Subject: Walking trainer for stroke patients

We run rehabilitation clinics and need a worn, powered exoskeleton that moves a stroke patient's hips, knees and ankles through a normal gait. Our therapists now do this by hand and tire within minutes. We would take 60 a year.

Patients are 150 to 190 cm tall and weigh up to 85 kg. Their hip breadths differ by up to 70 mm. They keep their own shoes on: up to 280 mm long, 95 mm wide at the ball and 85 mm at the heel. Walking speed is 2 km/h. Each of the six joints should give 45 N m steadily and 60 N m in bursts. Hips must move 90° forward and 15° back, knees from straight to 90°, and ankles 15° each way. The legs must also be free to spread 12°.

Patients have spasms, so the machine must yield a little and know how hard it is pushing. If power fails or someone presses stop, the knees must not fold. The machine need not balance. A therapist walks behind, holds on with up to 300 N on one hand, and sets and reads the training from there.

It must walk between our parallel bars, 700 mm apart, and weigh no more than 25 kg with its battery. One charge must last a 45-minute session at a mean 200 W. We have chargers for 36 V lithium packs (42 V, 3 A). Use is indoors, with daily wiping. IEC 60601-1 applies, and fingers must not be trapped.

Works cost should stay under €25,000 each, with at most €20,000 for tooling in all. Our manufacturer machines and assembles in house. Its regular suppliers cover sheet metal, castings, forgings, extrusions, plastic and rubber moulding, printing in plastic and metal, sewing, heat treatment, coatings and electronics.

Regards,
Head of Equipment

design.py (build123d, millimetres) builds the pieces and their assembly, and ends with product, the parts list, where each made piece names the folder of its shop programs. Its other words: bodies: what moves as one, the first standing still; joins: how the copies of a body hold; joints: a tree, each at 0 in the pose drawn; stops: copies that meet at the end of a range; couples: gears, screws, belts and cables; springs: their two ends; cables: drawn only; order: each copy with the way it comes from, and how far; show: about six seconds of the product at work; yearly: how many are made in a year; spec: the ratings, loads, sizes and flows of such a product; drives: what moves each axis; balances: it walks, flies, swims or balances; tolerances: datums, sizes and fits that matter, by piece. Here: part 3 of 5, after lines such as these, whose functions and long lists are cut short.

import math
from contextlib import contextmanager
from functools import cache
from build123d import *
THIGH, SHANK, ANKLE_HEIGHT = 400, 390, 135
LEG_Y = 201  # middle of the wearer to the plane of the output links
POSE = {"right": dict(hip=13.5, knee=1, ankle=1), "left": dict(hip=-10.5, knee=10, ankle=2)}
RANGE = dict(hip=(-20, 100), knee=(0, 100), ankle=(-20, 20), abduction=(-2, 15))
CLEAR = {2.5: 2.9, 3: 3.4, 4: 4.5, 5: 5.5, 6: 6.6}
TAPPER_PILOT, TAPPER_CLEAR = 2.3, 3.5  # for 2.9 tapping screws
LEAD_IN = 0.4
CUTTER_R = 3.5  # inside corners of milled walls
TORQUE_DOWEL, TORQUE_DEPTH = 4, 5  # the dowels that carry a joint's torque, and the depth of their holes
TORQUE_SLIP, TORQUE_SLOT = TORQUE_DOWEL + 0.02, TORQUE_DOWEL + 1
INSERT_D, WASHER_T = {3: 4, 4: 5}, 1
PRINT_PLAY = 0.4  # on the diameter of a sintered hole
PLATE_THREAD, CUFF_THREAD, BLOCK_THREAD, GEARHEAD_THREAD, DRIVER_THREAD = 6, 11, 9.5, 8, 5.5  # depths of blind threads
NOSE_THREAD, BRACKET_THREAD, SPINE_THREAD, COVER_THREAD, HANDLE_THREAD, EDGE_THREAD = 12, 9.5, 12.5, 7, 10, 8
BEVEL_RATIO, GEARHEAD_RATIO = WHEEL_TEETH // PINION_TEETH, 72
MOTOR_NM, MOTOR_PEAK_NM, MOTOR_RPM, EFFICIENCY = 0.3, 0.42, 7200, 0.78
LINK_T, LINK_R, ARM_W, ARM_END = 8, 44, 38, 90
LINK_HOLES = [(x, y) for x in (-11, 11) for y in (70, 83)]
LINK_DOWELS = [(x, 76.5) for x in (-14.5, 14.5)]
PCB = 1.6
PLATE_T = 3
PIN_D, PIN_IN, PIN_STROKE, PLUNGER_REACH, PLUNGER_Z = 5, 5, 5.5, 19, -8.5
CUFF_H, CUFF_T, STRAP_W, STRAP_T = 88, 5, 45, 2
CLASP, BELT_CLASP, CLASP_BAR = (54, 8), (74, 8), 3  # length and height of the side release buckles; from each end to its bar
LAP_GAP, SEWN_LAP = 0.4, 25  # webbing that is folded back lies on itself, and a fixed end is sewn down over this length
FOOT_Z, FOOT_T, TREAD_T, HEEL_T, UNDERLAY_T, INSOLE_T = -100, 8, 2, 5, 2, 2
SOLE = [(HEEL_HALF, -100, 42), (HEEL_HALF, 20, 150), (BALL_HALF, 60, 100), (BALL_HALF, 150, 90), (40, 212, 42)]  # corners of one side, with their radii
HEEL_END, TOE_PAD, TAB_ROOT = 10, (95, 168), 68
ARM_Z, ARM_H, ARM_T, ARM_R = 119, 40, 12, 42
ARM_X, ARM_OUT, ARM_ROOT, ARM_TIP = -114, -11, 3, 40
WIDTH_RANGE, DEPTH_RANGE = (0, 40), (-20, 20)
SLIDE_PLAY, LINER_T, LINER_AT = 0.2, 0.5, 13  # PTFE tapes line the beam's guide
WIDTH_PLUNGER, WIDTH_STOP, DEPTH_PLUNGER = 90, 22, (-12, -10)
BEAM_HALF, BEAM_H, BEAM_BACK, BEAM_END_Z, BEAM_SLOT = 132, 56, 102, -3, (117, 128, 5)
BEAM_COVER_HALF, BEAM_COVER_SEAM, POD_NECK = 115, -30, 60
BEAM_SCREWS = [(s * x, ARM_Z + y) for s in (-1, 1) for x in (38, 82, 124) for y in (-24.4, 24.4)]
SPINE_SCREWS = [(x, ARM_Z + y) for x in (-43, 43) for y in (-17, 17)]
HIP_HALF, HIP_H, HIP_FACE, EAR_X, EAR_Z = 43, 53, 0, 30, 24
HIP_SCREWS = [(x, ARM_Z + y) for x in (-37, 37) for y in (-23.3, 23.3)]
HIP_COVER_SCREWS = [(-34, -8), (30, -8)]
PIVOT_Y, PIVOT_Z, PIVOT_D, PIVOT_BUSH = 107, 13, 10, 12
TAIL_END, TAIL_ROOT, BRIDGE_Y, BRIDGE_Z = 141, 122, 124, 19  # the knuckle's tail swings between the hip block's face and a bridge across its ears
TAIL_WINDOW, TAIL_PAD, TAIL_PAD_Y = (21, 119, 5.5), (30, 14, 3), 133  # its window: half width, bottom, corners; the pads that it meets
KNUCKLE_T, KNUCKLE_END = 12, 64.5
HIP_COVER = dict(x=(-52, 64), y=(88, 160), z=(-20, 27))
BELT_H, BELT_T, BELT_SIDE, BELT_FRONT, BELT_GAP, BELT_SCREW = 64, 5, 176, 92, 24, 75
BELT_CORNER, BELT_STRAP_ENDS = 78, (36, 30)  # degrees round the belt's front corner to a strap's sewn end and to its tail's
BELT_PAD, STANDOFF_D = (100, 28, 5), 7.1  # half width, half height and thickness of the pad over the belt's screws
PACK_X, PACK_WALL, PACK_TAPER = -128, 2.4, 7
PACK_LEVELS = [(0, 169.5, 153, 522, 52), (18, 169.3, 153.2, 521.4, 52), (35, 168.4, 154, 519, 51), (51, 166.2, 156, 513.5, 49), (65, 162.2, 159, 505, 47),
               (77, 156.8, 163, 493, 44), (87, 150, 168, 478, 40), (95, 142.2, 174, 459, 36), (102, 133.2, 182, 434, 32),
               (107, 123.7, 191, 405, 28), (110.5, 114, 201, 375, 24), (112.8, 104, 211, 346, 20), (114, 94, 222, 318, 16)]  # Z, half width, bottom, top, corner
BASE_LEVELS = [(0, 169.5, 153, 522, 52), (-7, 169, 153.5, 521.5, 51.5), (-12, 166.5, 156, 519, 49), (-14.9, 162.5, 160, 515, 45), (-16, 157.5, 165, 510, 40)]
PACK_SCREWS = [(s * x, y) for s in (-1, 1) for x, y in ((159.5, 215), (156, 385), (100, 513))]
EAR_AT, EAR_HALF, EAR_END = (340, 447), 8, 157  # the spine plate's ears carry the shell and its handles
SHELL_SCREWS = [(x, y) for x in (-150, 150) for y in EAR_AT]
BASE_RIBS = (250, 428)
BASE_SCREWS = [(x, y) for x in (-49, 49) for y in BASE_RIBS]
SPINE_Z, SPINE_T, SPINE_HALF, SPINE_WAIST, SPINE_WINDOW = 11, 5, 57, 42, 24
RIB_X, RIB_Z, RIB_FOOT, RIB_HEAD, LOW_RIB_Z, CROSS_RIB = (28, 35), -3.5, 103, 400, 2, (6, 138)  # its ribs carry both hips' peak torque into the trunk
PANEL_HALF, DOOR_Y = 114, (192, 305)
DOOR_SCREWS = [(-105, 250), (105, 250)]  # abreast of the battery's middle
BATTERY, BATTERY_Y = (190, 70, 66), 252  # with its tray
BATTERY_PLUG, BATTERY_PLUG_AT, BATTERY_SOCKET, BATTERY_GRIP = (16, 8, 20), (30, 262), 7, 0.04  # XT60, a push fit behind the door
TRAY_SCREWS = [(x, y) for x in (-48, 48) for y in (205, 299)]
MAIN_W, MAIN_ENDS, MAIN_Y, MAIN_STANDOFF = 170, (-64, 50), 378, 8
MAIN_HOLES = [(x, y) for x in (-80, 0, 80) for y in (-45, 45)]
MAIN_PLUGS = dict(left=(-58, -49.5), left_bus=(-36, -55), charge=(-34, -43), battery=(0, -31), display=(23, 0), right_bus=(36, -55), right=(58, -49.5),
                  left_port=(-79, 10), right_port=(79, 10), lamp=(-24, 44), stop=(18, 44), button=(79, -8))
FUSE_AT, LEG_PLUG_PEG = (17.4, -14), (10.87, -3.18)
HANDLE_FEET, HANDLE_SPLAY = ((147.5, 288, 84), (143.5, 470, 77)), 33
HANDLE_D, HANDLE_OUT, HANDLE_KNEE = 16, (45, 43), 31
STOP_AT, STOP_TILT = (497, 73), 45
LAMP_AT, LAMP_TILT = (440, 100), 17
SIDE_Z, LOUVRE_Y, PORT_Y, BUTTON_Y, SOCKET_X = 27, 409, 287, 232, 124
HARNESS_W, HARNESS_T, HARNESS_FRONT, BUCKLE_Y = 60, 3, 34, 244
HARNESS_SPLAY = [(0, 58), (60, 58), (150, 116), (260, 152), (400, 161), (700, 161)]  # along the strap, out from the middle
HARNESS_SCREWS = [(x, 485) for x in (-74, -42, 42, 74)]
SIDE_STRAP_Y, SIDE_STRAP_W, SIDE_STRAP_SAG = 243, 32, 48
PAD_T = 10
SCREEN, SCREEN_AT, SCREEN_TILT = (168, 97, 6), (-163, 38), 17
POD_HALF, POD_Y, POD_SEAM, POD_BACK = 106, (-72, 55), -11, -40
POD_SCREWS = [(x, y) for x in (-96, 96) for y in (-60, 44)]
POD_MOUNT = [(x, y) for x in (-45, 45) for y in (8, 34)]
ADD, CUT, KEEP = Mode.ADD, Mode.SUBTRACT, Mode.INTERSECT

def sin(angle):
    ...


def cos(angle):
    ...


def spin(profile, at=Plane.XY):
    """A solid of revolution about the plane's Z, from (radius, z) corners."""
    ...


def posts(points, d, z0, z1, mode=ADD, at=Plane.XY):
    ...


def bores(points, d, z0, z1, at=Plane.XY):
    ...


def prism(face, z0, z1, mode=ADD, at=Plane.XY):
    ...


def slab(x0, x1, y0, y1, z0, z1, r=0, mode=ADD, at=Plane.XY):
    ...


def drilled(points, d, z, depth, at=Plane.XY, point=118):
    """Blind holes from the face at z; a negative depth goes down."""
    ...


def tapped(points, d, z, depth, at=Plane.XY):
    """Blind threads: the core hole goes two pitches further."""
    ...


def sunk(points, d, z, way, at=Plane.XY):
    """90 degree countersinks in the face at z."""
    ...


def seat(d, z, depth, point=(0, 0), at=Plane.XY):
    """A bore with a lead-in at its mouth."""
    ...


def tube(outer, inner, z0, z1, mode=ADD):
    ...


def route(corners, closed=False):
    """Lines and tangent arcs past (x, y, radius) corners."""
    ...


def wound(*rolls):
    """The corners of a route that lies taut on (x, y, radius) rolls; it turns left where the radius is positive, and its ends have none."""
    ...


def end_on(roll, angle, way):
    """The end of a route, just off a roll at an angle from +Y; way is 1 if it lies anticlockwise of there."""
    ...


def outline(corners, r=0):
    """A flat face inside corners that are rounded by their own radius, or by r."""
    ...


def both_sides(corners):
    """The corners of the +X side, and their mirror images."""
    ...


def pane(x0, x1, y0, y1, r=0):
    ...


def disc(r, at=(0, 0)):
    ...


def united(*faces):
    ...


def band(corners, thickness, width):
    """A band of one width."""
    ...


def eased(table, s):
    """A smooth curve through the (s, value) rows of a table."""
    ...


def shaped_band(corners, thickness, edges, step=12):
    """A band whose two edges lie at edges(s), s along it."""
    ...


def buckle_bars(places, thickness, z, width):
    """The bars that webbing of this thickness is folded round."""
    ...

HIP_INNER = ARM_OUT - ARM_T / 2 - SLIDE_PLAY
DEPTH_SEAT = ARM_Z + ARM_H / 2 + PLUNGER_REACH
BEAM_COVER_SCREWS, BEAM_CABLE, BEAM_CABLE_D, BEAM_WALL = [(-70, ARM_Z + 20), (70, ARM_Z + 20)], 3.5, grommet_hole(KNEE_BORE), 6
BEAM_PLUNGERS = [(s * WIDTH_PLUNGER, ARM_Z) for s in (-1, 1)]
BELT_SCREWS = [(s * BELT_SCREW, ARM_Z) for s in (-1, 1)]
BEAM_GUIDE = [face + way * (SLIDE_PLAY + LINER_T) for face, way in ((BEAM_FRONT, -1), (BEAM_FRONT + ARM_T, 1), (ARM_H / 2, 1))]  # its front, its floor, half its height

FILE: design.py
@cache
def make_pelvis_beam():
    (front, floor, groove), (start, end, half), y0, y1 = BEAM_GUIDE, BEAM_SLOT, ARM_Z - BEAM_H / 2, ARM_Z + BEAM_H / 2
    with BuildPart() as p:
        slab(-BEAM_HALF, BEAM_HALF, y0, y1, front, SPINE_Z, 3)
        slab(-BEAM_HALF, BEAM_HALF, ARM_Z - groove, ARM_Z + groove, front, floor, mode=CUT)
        slab(-RIB_X[1] - 1, RIB_X[1] + 1, y0 + BEAM_WALL, y1 + 10, RIB_Z - 0.5, SPINE_Z, 6, CUT)  # takes the spine plate's ribs
        for s in (-1, 1):
            slab(s * 50, s * 80, y0 + BEAM_WALL, ARM_Z + 13, RIB_Z - 0.5, SPINE_Z, 6, CUT)
            slab(s * BEAM_BACK, s * BEAM_HALF, y0, y1, BEAM_END_Z, SPINE_Z, mode=CUT)
            slab(s * start, s * end, ARM_Z - half, ARM_Z + half, floor, BEAM_END_Z, CUTTER_R, CUT)
        bores(BEAM_PLUNGERS, 10, front, SPINE_Z)
        tapped(SPINE_SCREWS, 5, SPINE_Z, -SPINE_THREAD)
        tapped(BEAM_COVER_SCREWS, 3, SPINE_Z, -COVER_THREAD)
        tapped(BEAM_SCREWS, 3, front, PLATE_THREAD)
        bores([(0, BEAM_CABLE)], BEAM_CABLE_D, -ARM_Z - BEAM_H, BEAM_H - ARM_Z, Plane.XZ)  # way of the display's cable
    return p.part


# The display's frame in the backpack's: Z out of the screen
POD = Plane((0, SCREEN_AT[1], PACK_X - SCREEN_AT[0]), x_dir=(1, 0, 0), z_dir=(0, sin(SCREEN_TILT), cos(SCREEN_TILT)))
POD_CABLE = -18
BEAM_PLATE_Z = BEAM_GUIDE[0] - PLATE_T


def beam_plate_route():
    """Down the front of the beam, then back under the display; as (Y, Z) of the backpack."""
    z = BEAM_PLATE_Z + PLATE_T / 2
    end = POD.from_local_coords((0, -4, POD_BACK - PLATE_T / 2))
    return [(ARM_Z + BEAM_H / 2 + 1, z), (end.Y + (end.Z - z) / math.tan(math.radians(SCREEN_TILT)), z, 1.5 * PLATE_T), (end.Y, end.Z)]


@cache
def make_beam_plate():
    z = BEAM_PLATE_Z
    with BuildPart() as p:
        add(Rot(0, 0, 90) * band(beam_plate_route(), PLATE_T, 2 * BEAM_HALF))
        for s in (-1, 1):
            slab(s * POD_NECK, s * (BEAM_HALF + 10), -10, ARM_Z - BEAM_H / 2 - 1, -40, 40, 4, CUT)
            slab(s * (WIDTH_STOP - 2.75), s * (WIDTH_STOP + WIDTH_RANGE[1] + 2.75), ARM_Z - 3.2, ARM_Z + 3.2, z, z + PLATE_T, 2.7, CUT)
        slab(-32, 32, 6, 44, POD_BACK - PLATE_T, POD_BACK, 8, CUT, POD)
        bores(BEAM_SCREWS, CLEAR[3], z, z + PLATE_T)
        sunk(BEAM_SCREWS, 3, z, 1)
        bores(BELT_SCREWS, STANDOFF_D, z, z + PLATE_T)
        bores(POD_MOUNT, TAPPER_CLEAR, POD_BACK - PLATE_T, POD_BACK, POD)
    return p.part


@cache
def make_beam_cover():
    x, y0, y1, z = BEAM_COVER_HALF, ARM_Z - BEAM_H / 2 + 3, PACK_LEVELS[0][2] - 0.5, SPINE_Z + SPINE_T + 3
    with BuildPart() as p:
        slab(-x, x, -30, z, -y1, -y0, 7, at=Plane.XZ)
        slab(2.4 - x, x - 2.4, -40, z - 2.4, -y1, -y0, 1.5, CUT, Plane.XZ)
        slab(-130, 130, y0, y1, -40, BEAM_END_Z + 0.5, mode=CUT)
        slab(12 - POD_NECK, POD_NECK - 12, y0 + 8, y1 - 8, z - 0.8, z, 5, CUT)
        slab(BEAM_COVER_SEAM - 0.6, BEAM_COVER_SEAM + 0.6, y0, y1, z - 1.3, z, mode=CUT)
        posts(BEAM_COVER_SCREWS, 10, SPINE_Z, z - 1)
        bores(BEAM_COVER_SCREWS, CLEAR[3], SPINE_Z, z)
        bores(BEAM_COVER_SCREWS, 6.4, SPINE_Z + 6, z)
        bores(BEAM_PLUNGERS, 17, SPINE_Z, z)
    return p.part


def tail_window():
    half, _, r = TAIL_WINDOW
    return pane(-half, half, HIP_FACE, BRIDGE_Z, r)


@cache
def make_hip_block():
    x, y0, y1, slot = DEPTH_PLUNGER[0], ARM_Z - HIP_H / 2, ARM_Z + HIP_H / 2, ARM_W / 2 + 0.1
    plan = [(-HIP_HALF, y0, 2), (HIP_HALF, y0, 2), (HIP_HALF, y1, 2), (x + 10, y1, CUTTER_R), (x + 10, DEPTH_SEAT, 2), (x - 10, DEPTH_SEAT, 2), (x - 10, y1, CUTTER_R), (-HIP_HALF, y1, 2)]
    fork = both_sides([(slot, BRIDGE_Y, CUTTER_R), (slot, y0, 0), (EAR_X, y0, 0), (EAR_X, y1, 3)])
    with BuildPart() as p:
        prism(outline(plan), HIP_INNER, HIP_FACE)
        prism(outline(fork), HIP_FACE, EAR_Z)
        prism(tail_window(), -y1, -TAIL_WINDOW[1], CUT, Plane.XZ)
        slab(-50, 50, ARM_Z - ARM_H / 2 - SLIDE_PLAY, ARM_Z + ARM_H / 2 + SLIDE_PLAY, HIP_INNER, ARM_OUT + ARM_T / 2 + SLIDE_PLAY, mode=CUT)
        bores([(PIVOT_Y, PIVOT_Z)], PIVOT_D, -EAR_X, EAR_X, Plane.YZ)
        bores([DEPTH_PLUNGER], 10, -DEPTH_SEAT, -ARM_Z, Plane.XZ)
        bores(HIP_COVER_SCREWS, 3, -y1, -ARM_Z, Plane.XZ)
        tapped(HIP_SCREWS, 3, HIP_INNER, PLATE_THREAD)
    return p.part


@cache
def make_abduction_buffer():
    w, h, t = TAIL_PAD
    with BuildPart() as p:
        slab(-w / 2, w / 2, -h / 2, h / 2, 0, t, 1)
    return p.part


@cache
def make_hip_plate():
    z = HIP_INNER - PLATE_T
    with BuildPart() as p:
        slab(-HIP_HALF, HIP_HALF, ARM_Z - HIP_H / 2 - 2, ARM_Z + HIP_H / 2 + 2, z, HIP_INNER, 3)
        slab(-DEPTH_RANGE[1] - 2.75, 2.75 - DEPTH_RANGE[0], ARM_Z - 3.2, ARM_Z + 3.2, z, HIP_INNER, 2.7, CUT)
        bores(HIP_SCREWS, CLEAR[3], z, HIP_INNER)
        sunk(HIP_SCREWS, 3, z, 1)
    return p.part


@cache
def make_hip_knuckle():
    """Each flank of its tail lies flat on a buffer at one end of the abduction."""
    (inward, outward), z0, top = RANGE["abduction"], LINK_T / 2, 2 * PIVOT_Z - LINK_T / 2
    flank = lambda y, face, angle: PIVOT_Z + (face - PIVOT_Z + (y - PIVOT_Y) * sin(angle)) / cos(angle)
    outer, inner = (lambda y: flank(y, BRIDGE_Z - TAIL_PAD[2], inward)), (lambda y: flank(y, HIP_FACE + TAIL_PAD[2], outward))
    heel = TAIL_END - (inner(TAIL_END) - z0) * cos(outward) / sin(outward)
    side = [(KNUCKLE_END, z0, 0), (heel, z0, 0), (TAIL_END, inner(TAIL_END), 1), (TAIL_END, outer(TAIL_END), 1), (TAIL_ROOT, outer(TAIL_ROOT), 7), (PIVOT_Y + 6, top, 6),
            (ARM_END + 8, top, 3), (ARM_END + 2, z0 + KNUCKLE_T, 7), (KNUCKLE_END, z0 + KNUCKLE_T, 2)]
    with BuildPart() as p:
        prism(outline(side), -ARM_W / 2, ARM_W / 2, at=Plane.YZ)
        for s in (-1, 1):
            seat(PIVOT_BUSH, s * ARM_W / 2, -s * ARM_W / 2, (PIVOT_Y, PIVOT_Z), Plane.YZ)
        bores(LINK_HOLES, CLEAR[5], z0, z0 + KNUCKLE_T)
        drilled(LINK_DOWELS, TORQUE_SLIP, z0, TORQUE_DEPTH)
    return p.part


PIVOT_SHANK, PIVOT_HEAD, CLIP_GROOVE = PIVOT_D - 0.03, (14, 3), (8, 1.05)
PIVOT_CLIP = 2 * EAR_X + 0.2
PIVOT_END = PIVOT_CLIP + 3.5

@cache
def make_abduction_pin():
    """Its head bears at Z = 0; the groove takes a DIN 6799 clip."""
    r, c, head, back = PIVOT_SHANK / 2, LEAD_IN, PIVOT_HEAD[0] / 2, -PIVOT_HEAD[1]
    with BuildPart() as p:
        add(spin([(0, back), (head - c, back), (head, back + c), (head, 0), (r, 0), (r, PIVOT_END - c), (r - c, PIVOT_END), (0, PIVOT_END)]))
        tube(2 * head, CLIP_GROOVE[0], PIVOT_CLIP, PIVOT_CLIP + CLIP_GROOVE[1], CUT)
    return p.part


@cache
def make_pin_clip():
    with BuildPart() as p:
        tube(16, 8, 0, 1)
        slab(-3.3, 3.3, 0, 9, 0, 1, mode=CUT)
    return p.part


@cache
def make_hip_cover():
    (x0, x1), (y0, y1), (z0, z1), w = *HIP_COVER.values(), 2.4

    def plan(i):
        return outline([(x0 + i, z0 - i, 0), (x0 + i, z1 - i, 12 - i), (-27 + i / 2, z1 - i, 8), (-19 + i / 2, z1 + 7 - i, 10), (19 - i / 2, z1 + 7 - i, 10), (27 - i / 2, z1 - i, 8),
                        (x1 - i, z1 - i, 20 - i), (x1 - i, z0 - i, 0)])

    with BuildPart() as p:
        prism(plan(0), -y1, -y0, at=Plane.XZ)
        fillet([e for e in p.edges().filter_by(Plane.XZ) if e.center().Z > z0 + 1], 2)
        prism(plan(w), w - y1, -y0 - w, CUT, Plane.XZ)
        slab(-ARM_W / 2 - 1.5, ARM_W / 2 + 1.5, y0, y0 + w, z0, z1 + 4, mode=CUT)
        slab(x0, x0 + w, ARM_Z - ARM_H / 2 - 1, ARM_Z + ARM_H / 2 + 1, z0, ARM_OUT + ARM_T / 2 + 1, mode=CUT)
        slab(DEPTH_PLUNGER[0] - 11, DEPTH_PLUNGER[0] + 11, y1 - w - 1, y1, z0 - 5, 2, mode=CUT)
        posts(HIP_COVER_SCREWS, 10, 1 - y1, -ARM_Z - HIP_H / 2, at=Plane.XZ)
        bores(HIP_COVER_SCREWS, CLEAR[3], -y1, -ARM_Z - HIP_H / 2, Plane.XZ)
        bores(HIP_COVER_SCREWS, 6.4, -y1, -ARM_Z - HIP_H / 2 - 6.5, Plane.XZ)
    return p.part


def belt_route():
    """Z runs forward from the beam plate."""
    z0, z1 = BELT_T / 2, BELT_FRONT - PACK_X + BEAM_PLATE_Z
    return [(-BELT_GAP / 2, z1), (-BELT_SIDE, z1, BELT_CORNER), (-BELT_SIDE, z0, 58), (BELT_SIDE, z0, 58), (BELT_SIDE, z1, BELT_CORNER), (BELT_GAP / 2, z1)]


BELT_RISE = 4
BELT_HOLES = [(-BELT_SCREW, -BELT_RISE), (BELT_SCREW, -BELT_RISE)]


@cache
def make_waist_belt():
    with BuildPart() as p:
        add(band(belt_route(), BELT_T, BELT_H))
        bores(BELT_HOLES, STANDOFF_D + 0.4, 0, BELT_T)
    return p.part


@cache
def make_belt_pad():
    w, h, t = BELT_PAD
    with BuildPart() as p:
        slab(-w, w, -h, h, 0, t, 12)
        bores(BELT_HOLES, 14, 0, t)
    return p.part


def belt_strap_route():
    """Sewn to the belt, whose front is Z = 0, it passes round a bar of the buckle and lies back on itself as a tail."""
    (sewn, loose), r = BELT_STRAP_ENDS, BELT_CORNER + BELT_T / 2
    corner, tail = ((BELT_SIDE - BELT_CORNER, -r, way * (r + STRAP_T / 2 + out)) for way, out in ((1, 0), (-1, STRAP_T + LAP_GAP)))
    return wound(end_on(corner, -sewn, -1), corner, (BELT_CLASP[0] / 2 - CLASP_BAR, 2 * STRAP_T, -1.5 * STRAP_T), tail, end_on(tail, -loose, -1))


@cache
def make_belt_strap():
    with BuildPart() as p:
        add(band(belt_strap_route(), STRAP_T, STRAP_W))
    return p.part


@cache
def make_clasp(length, height, side):
    """One half of a side release buckle: the socket lies to -X, the tongue to +X."""
    half, bar = length / 2, length / 2 - CLASP_BAR
    with BuildPart() as p:
        slab(-half, half, -STRAP_W / 2 - 4, STRAP_W / 2 + 4, 0, height, 3)
        fillet(p.edges().group_by(Axis.Z)[-1], 2)
        for s in (-1, 1):
            bores([(0, s * 40)], 40, 0, height)
            slab(s * (bar - 2 * STRAP_T - 0.3), s * length, -STRAP_W / 2 - 0.5, STRAP_W / 2 + 0.5, 0, height, mode=CUT)
            slab(s * bar, s * half, -STRAP_W / 2 - 1, STRAP_W / 2 + 1, STRAP_T, 2 * STRAP_T)
        buckle_bars((-bar, bar), STRAP_T, 2 * STRAP_T, STRAP_W)
        slab(side * 0.1, side * length, -40, 40, 0, height, mode=KEEP)
    return p.part


# ---- Display pod: drawn in its own frame, Z out of the screen
def pod_outline(z, top, bottom, low, inset=0.0):
    return Pos(0, 0, z) * outline(both_sides([(bottom - inset, low + inset), (top - inset, POD_Y[1] - inset)]), 16 - inset).outer_wire()


def pod_body(wall):
    rows = [(POD_SEAM + wall, POD_HALF, POD_HALF, POD_Y[0]), (-23, POD_HALF + 7, POD_HALF - 2, POD_Y[0] - 1), (POD_BACK + 6, POD_HALF + 14, POD_HALF - 7, POD_Y[0] + 2), (POD_BACK + wall, POD_HALF + 14, POD_HALF - 14, POD_Y[0] + 9)]
    return Solid.make_loft([pod_outline(*row, wall) for row in rows])


@cache
def make_display_pod():
    with BuildPart() as p:
        add(pod_body(0))
        add(pod_body(2.4), mode=CUT)
        for x, y in POD_SCREWS:
            add(Pos(x, y, POD_BACK) * Solid.make_cylinder(5, POD_SEAM - POD_BACK) & pod_body(1))
        slab(-POD_HALF - 20, POD_HALF + 20, -90, 70, POD_BACK, POD_SEAM, mode=KEEP)
        bores(POD_SCREWS, 3.2, POD_BACK, POD_SEAM)
        bores(POD_SCREWS, 6.2, POD_BACK, POD_SEAM - 3)
        posts(POD_MOUNT, 9, POD_BACK + 1, POD_BACK + 12)
        bores(POD_MOUNT, TAPPER_PILOT, POD_BACK, POD_BACK + 11)
        bores([(0, POD_CABLE)], 9, -POD_Y[1] - 1, 5 - POD_Y[1], Plane.XZ)
    return p.part


@cache
def make_display_bezel():
    w, h = SCREEN[0] / 2, SCREEN[1] / 2
    with BuildPart() as p:
        slab(-POD_HALF, POD_HALF, *POD_Y, POD_SEAM, 3, 16)
        fillet(p.edges().group_by(Axis.Z)[-1], 6)
        slab(-w - 2.5, w + 2.5, -h - 2.5, h + 2.5, POD_SEAM, 0, 1, CUT)
        slab(-80, 80, POD_Y[0] + 4, -h - 5, POD_SEAM, -1, 3, CUT)
        slab(-w, w, -h, h, 0, 3, 2, CUT)
        bores(POD_SCREWS, TAPPER_PILOT, POD_SEAM, POD_SEAM + 8)
    return p.part


@cache
def make_display():
    w, h = SCREEN[0] / 2, SCREEN[1] / 2
    with BuildPart() as p:
        slab(-w - 2, w + 2, -h - 2, h + 2, -SCREEN[2], 0, 1)
        slab(-60, 60, -35, 35, -SCREEN[2] - 9, -SCREEN[2], 3)
    return p.part


# ---- Backpack
def pack_body(levels, wall=0.0, hollow=False):
    depth, wires = abs(levels[-1][0]), []
    for z, half, y0, y1, r in levels:
        z = z * (1 - wall / depth) - (math.copysign(1, levels[-1][0]) if hollow and not z else 0)
        face = outline(both_sides([(half - wall, y0 + wall), (half - wall - PACK_TAPER * (y1 - y0) / 370, y1 - wall)]), r - wall)
        wires.append(Pos(0, 0, z) * face.outer_wire())
    return Solid.make_loft(wires)


def handle_plane(s):
    """X stands off from the shell, Y runs from the lower foot to the upper one."""
    low, high = (Vector(s * x, y, z) for x, y, z in HANDLE_FEET)
    along = (high - low).normalized()
    normal = Vector(s * sin(HANDLE_SPLAY), 0, cos(HANDLE_SPLAY)).cross(along).normalized()
    return Plane(low, x_dir=along.cross(normal), z_dir=normal)


def facing(place, tilt):
    """A plane on the backpack's middle line that looks rearward and up."""
    return Plane((0, *place), x_dir=(1, 0, 0), z_dir=(0, sin(tilt), cos(tilt)))


def pack_side(s, y):
    """A plane on the backpack's side, looking out."""
    return Plane((s * (PACK_LEVELS[0][1] - 1 - PACK_TAPER * (y - PACK_LEVELS[0][2]) / 370), y, SIDE_Z), x_dir=(0, 0, -s), z_dir=(s, 0, 0))


HANDLE_SPAN = math.dist(*HANDLE_FEET)
HANDLE_BOSS, HANDLE_SPACER, HANDLE_WASHER = 10, 10, 1.6
STOP_PLANE, LAMP_PLANE = facing(STOP_AT, STOP_TILT), facing(LAMP_AT, LAMP_TILT)
UNDERSIDE = Plane((0, PACK_LEVELS[0][2], SIDE_Z), x_dir=(1, 0, 0), z_dir=(0, -1, 0))
DOOR_SEAT, PANEL_T, SPINE_REAR = 102, 5, SPINE_Z + SPINE_T


def door_outline(grow):
    return outline(both_sides([(PANEL_HALF + grow, DOOR_Y[0] - grow, 26 + grow), (PANEL_HALF + grow, DOOR_Y[1] + grow, 1)]))


def panel_seats():
    """Flat seats for the parts that a nut holds in the shell: plane, diameter of the seat, hole."""
    sockets = [UNDERSIDE.shift_origin(UNDERSIDE.from_local_coords((s * SOCKET_X, 0, 0))) for s in (-1, 1)]
    return [(STOP_PLANE, 26, 16 + PRINT_PLAY), *[(pack_side(s, BUTTON_Y), 21, 16 + PRINT_PLAY) for s in (-1, 1)], *[(q, 22, 16 + PRINT_PLAY) for q in sockets]]


def handle_feet():
    """A plane under each foot of each handle, and the diameter of its recess."""
    planes = [Plane(q.origin, x_dir=q.y_dir, z_dir=q.x_dir) for q in (handle_plane(-1), handle_plane(1))]
    return [(q.shift_origin(q.from_local_coords((along, 0, 0))), size) for q in planes for along, size in ((0, 40), (HANDLE_SPAN, 26))]


def rim_bosses(z0, z1):
    for x, y in PACK_SCREWS:
        if abs(x) > 120:
            slab(x - math.copysign(5, x), x + math.copysign(7.3, x), y - 5, y + 5, z0, z1, 2)
        else:
            slab(x - 5, x + 5, y - 5, y + 7.3, z0, z1, 2)


@cache
def make_pack_shell():
    seam = outline(both_sides([(PANEL_HALF + 0.6, DOOR_Y[1], 0), (PANEL_HALF - 5.4, 484.6, 20)])) - outline(both_sides([(PANEL_HALF - 0.6, DOOR_Y[1] - 1, 0), (PANEL_HALF - 6.6, 483.4, 18.8)]))
    groove = Pos(0, 0, 50) * Solid.extrude(seam.face(), (0, 0, 80)) - pack_body(PACK_LEVELS, 0.7, hollow=True)
    inside, sleeve = pack_body(PACK_LEVELS, 1.2), (HANDLE_SPACER + PRINT_PLAY) / 2
    with BuildPart() as p:
        add(pack_body(PACK_LEVELS))
        add(pack_body(PACK_LEVELS, PACK_WALL, hollow=True), mode=CUT)
        with BuildPart():  # bosses and seats
            rim_bosses(0, 14)
            for points, z in ((DOOR_SCREWS, DOOR_SEAT - 7), (SHELL_SCREWS, SPINE_REAR)):
                for x, y in points:
                    lug = pane(x - math.copysign(6, x), math.copysign(180, x), y - 8, y + 8, 3)
                    add(Pos(0, 0, z) * Solid.extrude(lug, (0, 0, 20)) & inside)
            for plane, size in handle_feet():
                add(spin([(0, 0), (size / 2 + 2, 0), (size / 2 + 4, -8), (11, -HANDLE_BOSS), (0, -HANDLE_BOSS)], plane))
            for plane, d, _ in panel_seats():
                posts([(0, 0)], d + 5, -PANEL_T, 0, at=plane)
            for s in (-1, 1):
                slab(-13, 13, -21, 21, -4, 0, 3, at=pack_side(s, PORT_Y))
            slab(-5.5, 5.5, -14, 14, -6, -1, 2, at=LAMP_PLANE)
        with BuildPart(mode=CUT):  # openings
            prism(door_outline(0.5), DOOR_SEAT, 130)
            posts(DOOR_SCREWS, INSERT_D[3], DOOR_SEAT - 8, DOOR_SEAT)
            posts(SHELL_SCREWS, INSERT_D[4], SPINE_REAR, SPINE_REAR + 9.5)
            posts(PACK_SCREWS, TAPPER_PILOT, 0, 12)
            slab(-SPINE_HALF - 1, SPINE_HALF + 1, 140, 165, -1, SPINE_Z + SPINE_T + 0.5)
            for plane, size in handle_feet():
                add(spin([(0, 12), (size / 2, 12), (size / 2, 0), (sleeve, 0), (sleeve, -15), (0, -15)], plane))
            for plane, d, hole in panel_seats():
                add(spin([(0, 8), (d / 2, 8), (d / 2, 0), (hole / 2, 0), (hole / 2, -PANEL_T), (d / 2 + 1, -PANEL_T), (d / 2 + 1, -12), (0, -12)], plane))
            for s in (-1, 1):
                for k in range(-2, 3):
                    slab(-12, 12, 8 * k - 1.6, 8 * k + 1.6, -8, 2, 1.5, at=pack_side(s, LOUVRE_Y))
                slab(-9.3, 9.3, -17.3, 17.3, -6, 2, 1, at=pack_side(s, PORT_Y))
                slab(-10.8, 10.8, -18.8, 18.8, 0, 2, 2, at=pack_side(s, PORT_Y))
            slab(-2.8, 2.8, -11.3, 11.3, -1, 5, 2, at=LAMP_PLANE)
            slab(-1.8, 1.8, -9.8, 9.8, -8, 0, 1, at=LAMP_PLANE)
        add(groove, mode=CUT)
    return p.part


BATTERY_Z = SPINE_REAR + 3


@cache
def make_battery_door():
    with BuildPart() as p:
        add(pack_body(PACK_LEVELS))
        add(pack_body(PACK_LEVELS, PACK_WALL, hollow=True), mode=CUT)
        prism(door_outline(0), DOOR_SEAT, 130, KEEP)
        inside = pack_body(PACK_LEVELS, 1)
        for x, y in DOOR_SCREWS:
            add(Pos(x, y, DOOR_SEAT) * Solid.make_cylinder(5.5, 30) & inside)
        for x in (-60, 0, 60):
            add(Pos(x - 1.2, BATTERY_Y - 30, BATTERY_Z + BATTERY[2] + 0.2) * Solid.make_box(2.4, 60, 40) & inside)  # ribs keep the battery in its tray
        bores(DOOR_SCREWS, CLEAR[3], DOOR_SEAT, 130)
        bores(DOOR_SCREWS, 6.4, DOOR_SEAT + 5, 130)
    return p.part


HARNESS_Z = -8
SIDE_STRAP_X, SIDE_STRAP_Z = PACK_LEVELS[0][1], -6


@cache
def make_pack_base():
    floor = BASE_LEVELS[-1][0]
    with BuildPart() as p:
        add(pack_body(BASE_LEVELS))
        add(pack_body(BASE_LEVELS, PACK_WALL, hollow=True), mode=CUT)
        rim_bosses(floor + 6, 0)
        posts(PACK_SCREWS, 8.4, floor + 3, 0)
        bores(PACK_SCREWS, 3.2, floor, 0)
        bores(PACK_SCREWS, 6.2, floor - 1, -3)
        for x in (-95, 95):
            slab(x - 1.5, x + 1.5, 170, 505, floor + 1, -4)
        for y in BASE_RIBS:
            slab(-156, 156, y - 1.5, y + 1.5, floor + 1, -4)
        posts(BASE_SCREWS, 16, floor + 1, SPINE_Z)
        bores(BASE_SCREWS, CLEAR[4], floor, SPINE_Z)
        bores(BASE_SCREWS, 8.4, floor, SPINE_Z - 5)
        posts(SHELL_SCREWS, 12, floor + 1.8, SPINE_Z - 0.5)  # wells down to the shell's screws
        bores(SHELL_SCREWS, 8.4, floor, SPINE_Z)
        for s in (-1, 1):
            x = s * HARNESS_SPLAY[0][1]
            slab(x - HARNESS_W / 2, x + HARNESS_W / 2, 474, 496, floor + 1, HARNESS_Z, 3)
            slab(x - HARNESS_W / 2 - 1, x + HARNESS_W / 2 + 1, 505, 530, HARNESS_Z - 0.5, 1, mode=CUT)
            posts([(SIDE_STRAP_Y, SIDE_STRAP_Z)], 11, s * (SIDE_STRAP_X - 11), s * SIDE_STRAP_X, at=Plane.YZ)
            bores([(SIDE_STRAP_Y, SIDE_STRAP_Z)], INSERT_D[4], s * (SIDE_STRAP_X - 9), s * SIDE_STRAP_X, Plane.YZ)
        bores(HARNESS_SCREWS, INSERT_D[4], floor + 1.2, HARNESS_Z)
        slab(-RIB_X[1] - 1, RIB_X[1] + 1, 140, 165, RIB_Z - 0.5, 1, mode=CUT)
    return p.part


MAIN_SCREWS = [(x, y + MAIN_Y) for x, y in MAIN_HOLES]


@cache
def make_spine_plate():
    (z0, z1), (low, high), (inner, outer), (width, reach), r = (SPINE_Z, SPINE_REAR), EAR_AT, RIB_X, CROSS_RIB, 6.5
    board, lower, upper = MAIN_HOLES[-1][0] + 8, MAIN_SCREWS[0][1] - 6, MAIN_SCREWS[-1][1] - 6  # the plate widens under the main board's spacers
    plan = [(SPINE_HALF, ARM_Z - 27, 5)]
    for root, shelf, y in ((SPINE_HALF, lower, low), (SPINE_WAIST, upper, high)):
        plan += [(root, shelf, 10), (board, shelf, 6), (board + 14, y - EAR_HALF, 10), (EAR_END, y - EAR_HALF, 6), (EAR_END, y + EAR_HALF, 6), (SPINE_WAIST, y + EAR_HALF, 10)]
    ribs = [(inner, RIB_FOOT, 3), (outer, RIB_FOOT, 3)]
    for y in EAR_AT:
        ribs += [(outer, y - width / 2, r), (reach, y - width / 2, 2), (reach, y + width / 2, 2), (outer, y + width / 2, r)]
    with BuildPart() as p:
        prism(outline(both_sides(plan[:-1])), z0, z1)
        prism(outline(both_sides([(inner, high - width / 2, r), *ribs[:-1]])), LOW_RIB_Z, z0)
        for s in (-1, 1):
            slab(s * inner, s * outer, RIB_FOOT, RIB_HEAD, RIB_Z, LOW_RIB_Z, 3)
        for y0, y1 in ((RIB_FOOT + 3, lower), (low + EAR_HALF, upper)):
            slab(-SPINE_WINDOW, SPINE_WINDOW, y0, y1, z0, z1, 10, CUT)
        bores(SPINE_SCREWS, CLEAR[5], z0, z1)
        sunk(SPINE_SCREWS, 5, z1, -1)
        bores(BASE_SCREWS + TRAY_SCREWS, 4, z0, z1)
        bores(SHELL_SCREWS, CLEAR[4], z0, z1)
        bores(MAIN_SCREWS, 3, z0, z1)
    return p.part


@cache
def make_battery_tray():
    (w, h, d), z = (v / 2 + 0.3 for v in BATTERY), SPINE_REAR
    with BuildPart() as p:
        slab(-w - 2.4, w + 2.4, BATTERY_Y - h - 2.4, BATTERY_Y + h + 2.4, z, z + 48, 5)
        for x, y in TRAY_SCREWS:
            slab(x - 9, x + 9, BATTERY_Y, y + math.copysign(7, y - BATTERY_Y), z, z + 5, 4)
        slab(-w, w, BATTERY_Y - h, BATTERY_Y + h, BATTERY_Z, z + 48, 2.6, CUT)
        slab(-75, 75, BATTERY_Y - 22, BATTERY_Y + 22, z, BATTERY_Z, 8, CUT)
        bores(TRAY_SCREWS, CLEAR[4], z, z + 5)
    return p.part


@cache
def make_battery():
    (w, h, _), (x, y) = BATTERY_PLUG, BATTERY_PLUG_AT
    with BuildPart() as p:
        slab(-BATTERY[0] / 2, BATTERY[0] / 2, -BATTERY[1] / 2, BATTERY[1] / 2, 0, BATTERY[2], 5)
        slab(x - w / 2, x + w / 2, y - BATTERY_Y - h / 2, y - BATTERY_Y + h / 2, BATTERY[2] - BATTERY_SOCKET, BATTERY[2], 2, CUT)
    return p.part


@cache
def make_battery_plug():
    w, h, length = BATTERY_PLUG
    x, y = (w + BATTERY_GRIP) / 2, (h + BATTERY_GRIP) / 2
    with BuildPart() as p:
        slab(-x, x, -y, y, -BATTERY_SOCKET, length - BATTERY_SOCKET, 2)
    return p.part


@cache
def make_main_board():
    with BuildPart() as p:
        slab(-MAIN_W / 2, MAIN_W / 2, *MAIN_ENDS, 0, PCB, 3)
        bores(MAIN_HOLES, 3.2, 0, PCB)
        bores(both_sides([FUSE_AT]), 2.4, 0, PCB)  # pegs of the fuse holders and of the legs' sockets
        bores(both_sides([(MAIN_PLUGS["right"][0] + s * LEG_PLUG_PEG[0], MAIN_PLUGS["right"][1] + LEG_PLUG_PEG[1]) for s in (-1, 1)]), 3, 0, PCB)
    return p.part


def handle_casting():
    r, top = HANDLE_D / 2, HANDLE_SPAN
    line = Wire(route([(0, 0), (HANDLE_OUT[0], HANDLE_KNEE, 26), (HANDLE_OUT[1], top, 16), (-1, top)]))
    foot = [Plane((x, y, 0), x_dir=(0, 1, 0), z_dir=(1, 0, 0)) * Wire.make_ellipse(a, b) for x, y, a, b in ((0, 0, 19, 18), (10, 7, 15.5, 13.5), (22, 15, 10.8, 8.6), (29, 20, 6.5, 5.5))]
    with BuildPart() as p:
        add(Solid.sweep(Plane(line.position_at(0), z_dir=line.tangent_at(0)) * Face(Wire.make_circle(r)), line))
        add(Solid.make_loft(foot))
        add(Pos(0, top) * spin([(0, 0), (12.4, 0), (r - 0.5, 9), (0, 9)], Plane.YZ))
        slab(-20, 0, -30, top + 30, -30, 30, mode=CUT)
    return p.part


HANDLE_HOLES = [(0, 0), (HANDLE_SPAN, 0)]


@cache
def make_handle():
    with BuildPart() as p:
        add(handle_casting())
        tapped(HANDLE_HOLES, 6, 0, HANDLE_THREAD, Plane.YZ)
    return p.part


@cache
def make_stop_switch():
    with BuildPart() as p:
        posts([(0, 0)], 22, 0, 4)
        posts([(0, 0)], 16, -14, 0)
        posts([(0, 0)], 15.5, -32, -14)
        bores([(0, 0)], 9.1, -8, 4)
    return p.part


@cache
def make_stop_button():
    with BuildPart() as p:
        posts([(0, 0)], 29, 8, 21)
        fillet(p.edges().sort_by(Axis.Z)[-1], 5)
        posts([(0, 0)], 9, -4, 8)
    return p.part


@cache
def make_panel_part(head, height, body, depth):
    """A button or socket that a nut holds in a panel."""
    with BuildPart() as p:
        posts([(0, 0)], head, 0, height)
        chamfer(p.edges().sort_by(Axis.Z)[-1], 0.8)
        posts([(0, 0)], body, -depth, 0)
    return p.part


@cache
def make_charge_socket():
    """Its cap has a hinge above and a tab below."""
    with BuildPart() as p:
        add(make_panel_part(19, 3, 16, 24))
        prism(united(disc(12), pane(-4, 4, -18, 17, 2)), 2.5, 5.5)
    return p.part


@cache
def make_panel_nut(d):
    with BuildPart() as p:
        with BuildSketch():
            RegularPolygon(d / 2 + 1.5, 6, major_radius=False)
            Circle(d / 2, mode=CUT)
        extrude(amount=3)
    return p.part


@cache
def make_leg_socket():
    with BuildPart() as p:
        add(make_panel_part(20, 3, 16, 18))
        posts([(0, 0)], 14, 3, 11)
    return p.part


@cache
def make_leg_plug():
    with BuildPart() as p:
        add(spin([(0, 8.5), (7, 8.5), (7, 0), (9.5, 0), (9.5, 14), (7.5, 16), (7, 28), (4.5, 38), (0, 38)]))
    return p.part


@cache
def make_data_port():
    with BuildPart() as p:
        slab(-10.5, 10.5, -18.5, 18.5, 0, 1, 2)
        slab(-8.9, 8.9, -16.9, 16.9, -20, 0, 1)
        for y in (-10, 0, 10):
            slab(-6.3, 6.3, y - 2.6, y + 2.6, -8, 1, mode=CUT)
    return p.part


@cache
def make_status_lamp():
    with BuildPart() as p:
        slab(-2.5, 2.5, -11, 11, -1, 0.8, 2)
        slab(-1.5, 1.5, -9.5, 9.5, -12, -1, 1)
    return p.part


NECK_PAD, LUMBAR_PAD = (46, 420, 506, 22), (140, 170, 232, 24)  # half width, bottom, top, corner


def pad(half, y0, y1, r):
    with BuildPart() as p:
        slab(-half, half, y0, y1, BASE_LEVELS[-1][0] - PAD_T, BASE_LEVELS[-1][0], r)
    return p.part


@cache
def make_neck_pad():
    return pad(*NECK_PAD)


@cache
def make_lumbar_pad():
    return pad(*LUMBAR_PAD)


# ---- Harness: X forward, Z up from the hip axis, Y out from the middle
HARNESS_BACK = PACK_X - HARNESS_Z - HARNESS_T / 2
HARNESS_ROUTE = [(HARNESS_BACK, 474), (HARNESS_BACK, 590, 46), (HARNESS_FRONT, 562, 96), (HARNESS_FRONT, 212, 60), (HARNESS_FRONT - 20, 168)]


def harness_edges(s):
    middle, half = eased(HARNESS_SPLAY, s), eased([(0, HARNESS_W), (470, HARNESS_W), (560, 32), (700, 32)], s) / 2
    return middle - half, middle + half


@cache
def make_shoulder_strap():
    """The left one."""
    with BuildPart() as p:
        add(shaped_band(HARNESS_ROUTE, HARNESS_T, harness_edges))
        bores(HARNESS_SCREWS[2:], CLEAR[4], HARNESS_BACK - 3, HARNESS_BACK + 3, Plane.YZ)
    return p.part


SIDE_STRAP_SCREW, SIDE_STRAP_T = (PACK_X - SIDE_STRAP_Z, 0), 2
SIDE_STRAP_ROUTE = [(PACK_X - 2, 0), (HARNESS_FRONT - HARNESS_T / 2 - 1, 0, 6), (HARNESS_FRONT - HARNESS_T / 2 - 1, -26)]


def side_strap_edges(s):
    middle = eased([(0, 0), (16, 0), (86, -SIDE_STRAP_SAG), (154, 0), (220, 0)], s)
    return middle - SIDE_STRAP_W / 2, middle + SIDE_STRAP_W / 2


@cache
def make_side_strap():
    """The right one: Y is up and Z outward."""
    with BuildPart() as p:
        add(shaped_band(SIDE_STRAP_ROUTE, SIDE_STRAP_T, side_strap_edges, 8))
        bores([SIDE_STRAP_SCREW], CLEAR[4], -2, 2)
    return p.part


@cache
def make_board_spacer():
    with BuildPart() as p:
        with BuildSketch():
            RegularPolygon(2.5, 6, major_radius=False)
        extrude(amount=MAIN_STANDOFF)
        posts([(0, 0)], 3, -5, 0)
        bores([(0, 0)], 3, MAIN_STANDOFF - 6, MAIN_STANDOFF)
    return p.part


@cache
def make_insert(d, length):
    with BuildPart() as p:
        tube(INSERT_D[d], d, -length, 0)
    return p.part


# ---- Where every copy lies, on which body, and at which step it goes in
PLACES, BODIES, STEPS = {}, {"pelvis": []}, [[]]
JOINS, JOINTS, STOPS, COUPLES, DRIVES, SPRINGS, CABLES = [], [], [], [], [], [], []
X, Y, Z, FLIP = Vector(1, 0, 0), Vector(0, 1, 0), Vector(0, 0, 1), Rot(0, 180, 0)


def sole_depth(hip, knee, ankle):
    """How far the toe or the heel lies below the hip axis."""
    pitch = hip - knee + ankle
    edges = [(SOLE[-1][1], ANKLE_HEIGHT - HEEL_T), (TOE_PAD[1], ANKLE_HEIGHT), (SOLE[0][1], ANKLE_HEIGHT)]
    return THIGH * cos(hip) + SHANK * cos(hip - knee) + max(down * cos(pitch) - ahead * sin(pitch) for ahead, down in edges)


HIP_Z = max(sole_depth(**pose) for pose in POSE.values())
LEG = Plane((0, -LEG_Y, HIP_Z), x_dir=(1, 0, 0), z_dir=(0, -1, 0)).location
PACK = Plane((PACK_X, 0, HIP_Z), x_dir=(0, -1, 0), z_dir=(-1, 0, 0)).location
HIPS = Pos(0, 0, HIP_Z)


def aim(origin, way):
    """A place whose Z points along way."""
    return Plane(origin, z_dir=way).location


def over(frame, points, z, down=False):
    """Places for screws whose heads bear at z; down: the heads lie below the work."""
    return [frame * Pos(*q, z) * (FLIP if down else Pos()) for q in points]


def join(one, others, how):
    JOINS.extend([one, other, how] for other in ([others] if isinstance(others, str) else others))


class Side:
    """Takes places as they are on the right side, and mirrors them for the left."""

    def __init__(self, name):
        self.name, self.s = name, -1 if name == "left" else 1
        self.foot_up = {f"{name} knee": 80}  # the leg is set and swung out with its foot off the floor

    def named(self, what):
        return what if what == "pelvis" or not self.name else f"{self.name} {what}"

    def handed(self, piece):
        return f"{self.name.capitalize()} {piece}"

    def seen(self, v):
        return [round(v.X, 4), round(self.s * v.Y, 4), round(v.Z, 4)]

    def point(self, frame, p=(0, 0, 0)):
        return self.seen((frame * Pos(p)).position)

    def way(self, frame, v):
        return self.seen(((frame * Pos(v)).position - frame.position).normalized())

    def lay(self, piece, body, place, flat=False):
        """flat: the piece is turned over for the left side."""
        if self.s < 0:
            place = Plane(self.point(place), x_dir=self.way(place, -X), z_dir=self.way(place, Z)).location * (FLIP if flat else Pos())
        PLACES.setdefault(piece, []).append(place)
        BODIES.setdefault(self.named(body), []).append(copy := f"{piece}-{len(PLACES[piece])}")
        return copy

    def step(self, copies, frame, way, travel, **words):
        STEPS[-1].append({"put": copies, **words} if words or not STEPS[-1] else {"put": copies, "from": self.way(frame, way), "travel": travel})
        return copies

    def put(self, piece, body, place, way=Z, travel=30, flat=False, **words):
        """One copy, which comes from way in its own frame."""
        return self.step([self.lay(piece, body, place, flat)], place, way, travel, **words)[0]

    def puts(self, piece, body, places, way=Z, travel=30):
        return self.step([self.lay(piece, body, q) for q in places], places[0], way, travel)

    def unit(self, parts, place, way=Z, travel=30):
        """The parts of one bought unit."""
        return self.step([self.lay(piece, body, place) for piece, body in parts], place, way, travel)

    @contextmanager
    def group(self, name, frame, way, travel):
        STEPS.append([])
        yield
        steps = STEPS.pop()
        first = not STEPS[-1]
        STEPS[-1] += [{"group": self.named(name), "steps": steps}, {"put": ["@" + self.named(name)], **({} if first else {"from": self.way(frame, way), "travel": travel})}]

    def joint(self, name, kind, on, moves, frame, axis, turning=False, **words):
        """turning: the axis is one of rotation, so that a positive move is mirrored too."""
        way = [c * (self.s if turning else 1) for c in self.way(frame, axis)]
        JOINTS.append({"name": self.named(name), "type": kind, "on": self.named(on), "moves": self.named(moves), "at": self.point(frame), "axis": way, **words})

    def stops(self, name, travel, between, far=None):
        """far: what the first copy meets at the far end, if that is another piece."""
        pairs_met = (between, [between[0], far or between[1]])
        STOPS.extend({"joint": self.named(name), "at": end, "between": pair} for end, pair in zip(travel, pairs_met))

    def cable(self, d, *points):
        """Each point: body, frame, place in it, and the way that the cable runs there if that matters."""
        CABLES.append({"d": d, "finish": "black rubber", "through": [[self.named(q[0]), self.point(q[1], q[2]), *[self.way(q[1], v) for v in q[3:]]] for q in points]})

    def telescope(self, name, on, moves, frame, axis, travel, seat_place, holder, notched, stop_pair, after={}, buffer=None):
        """A slide that is set by hand, and the index plunger that locks it in holes at even steps."""
        body, knob = self.unit([("Plunger body", holder), ("Plunger knob", f"{name} knob")], seat_place, Z, 30)
        self.joint(f"{name} lock", "slide", holder, f"{name} knob", seat_place, Z, range=[0, PIN_STROKE], holds_by=[knob, body])
        self.joint(name, "slide", on, moves, frame, axis, range=list(travel), after={**after, self.named(f"{name} lock"): PIN_STROKE}, holds_by=[knob, notched])
        self.stops(name, travel, stop_pair, buffer)


DRIVE_SPEED = MOTOR_RPM * 6 / (GEARHEAD_RATIO * BEVEL_RATIO)
DRIVE_NM = [round(t * GEARHEAD_RATIO * BEVEL_RATIO * EFFICIENCY, 1) for t in (MOTOR_NM, MOTOR_PEAK_NM)]
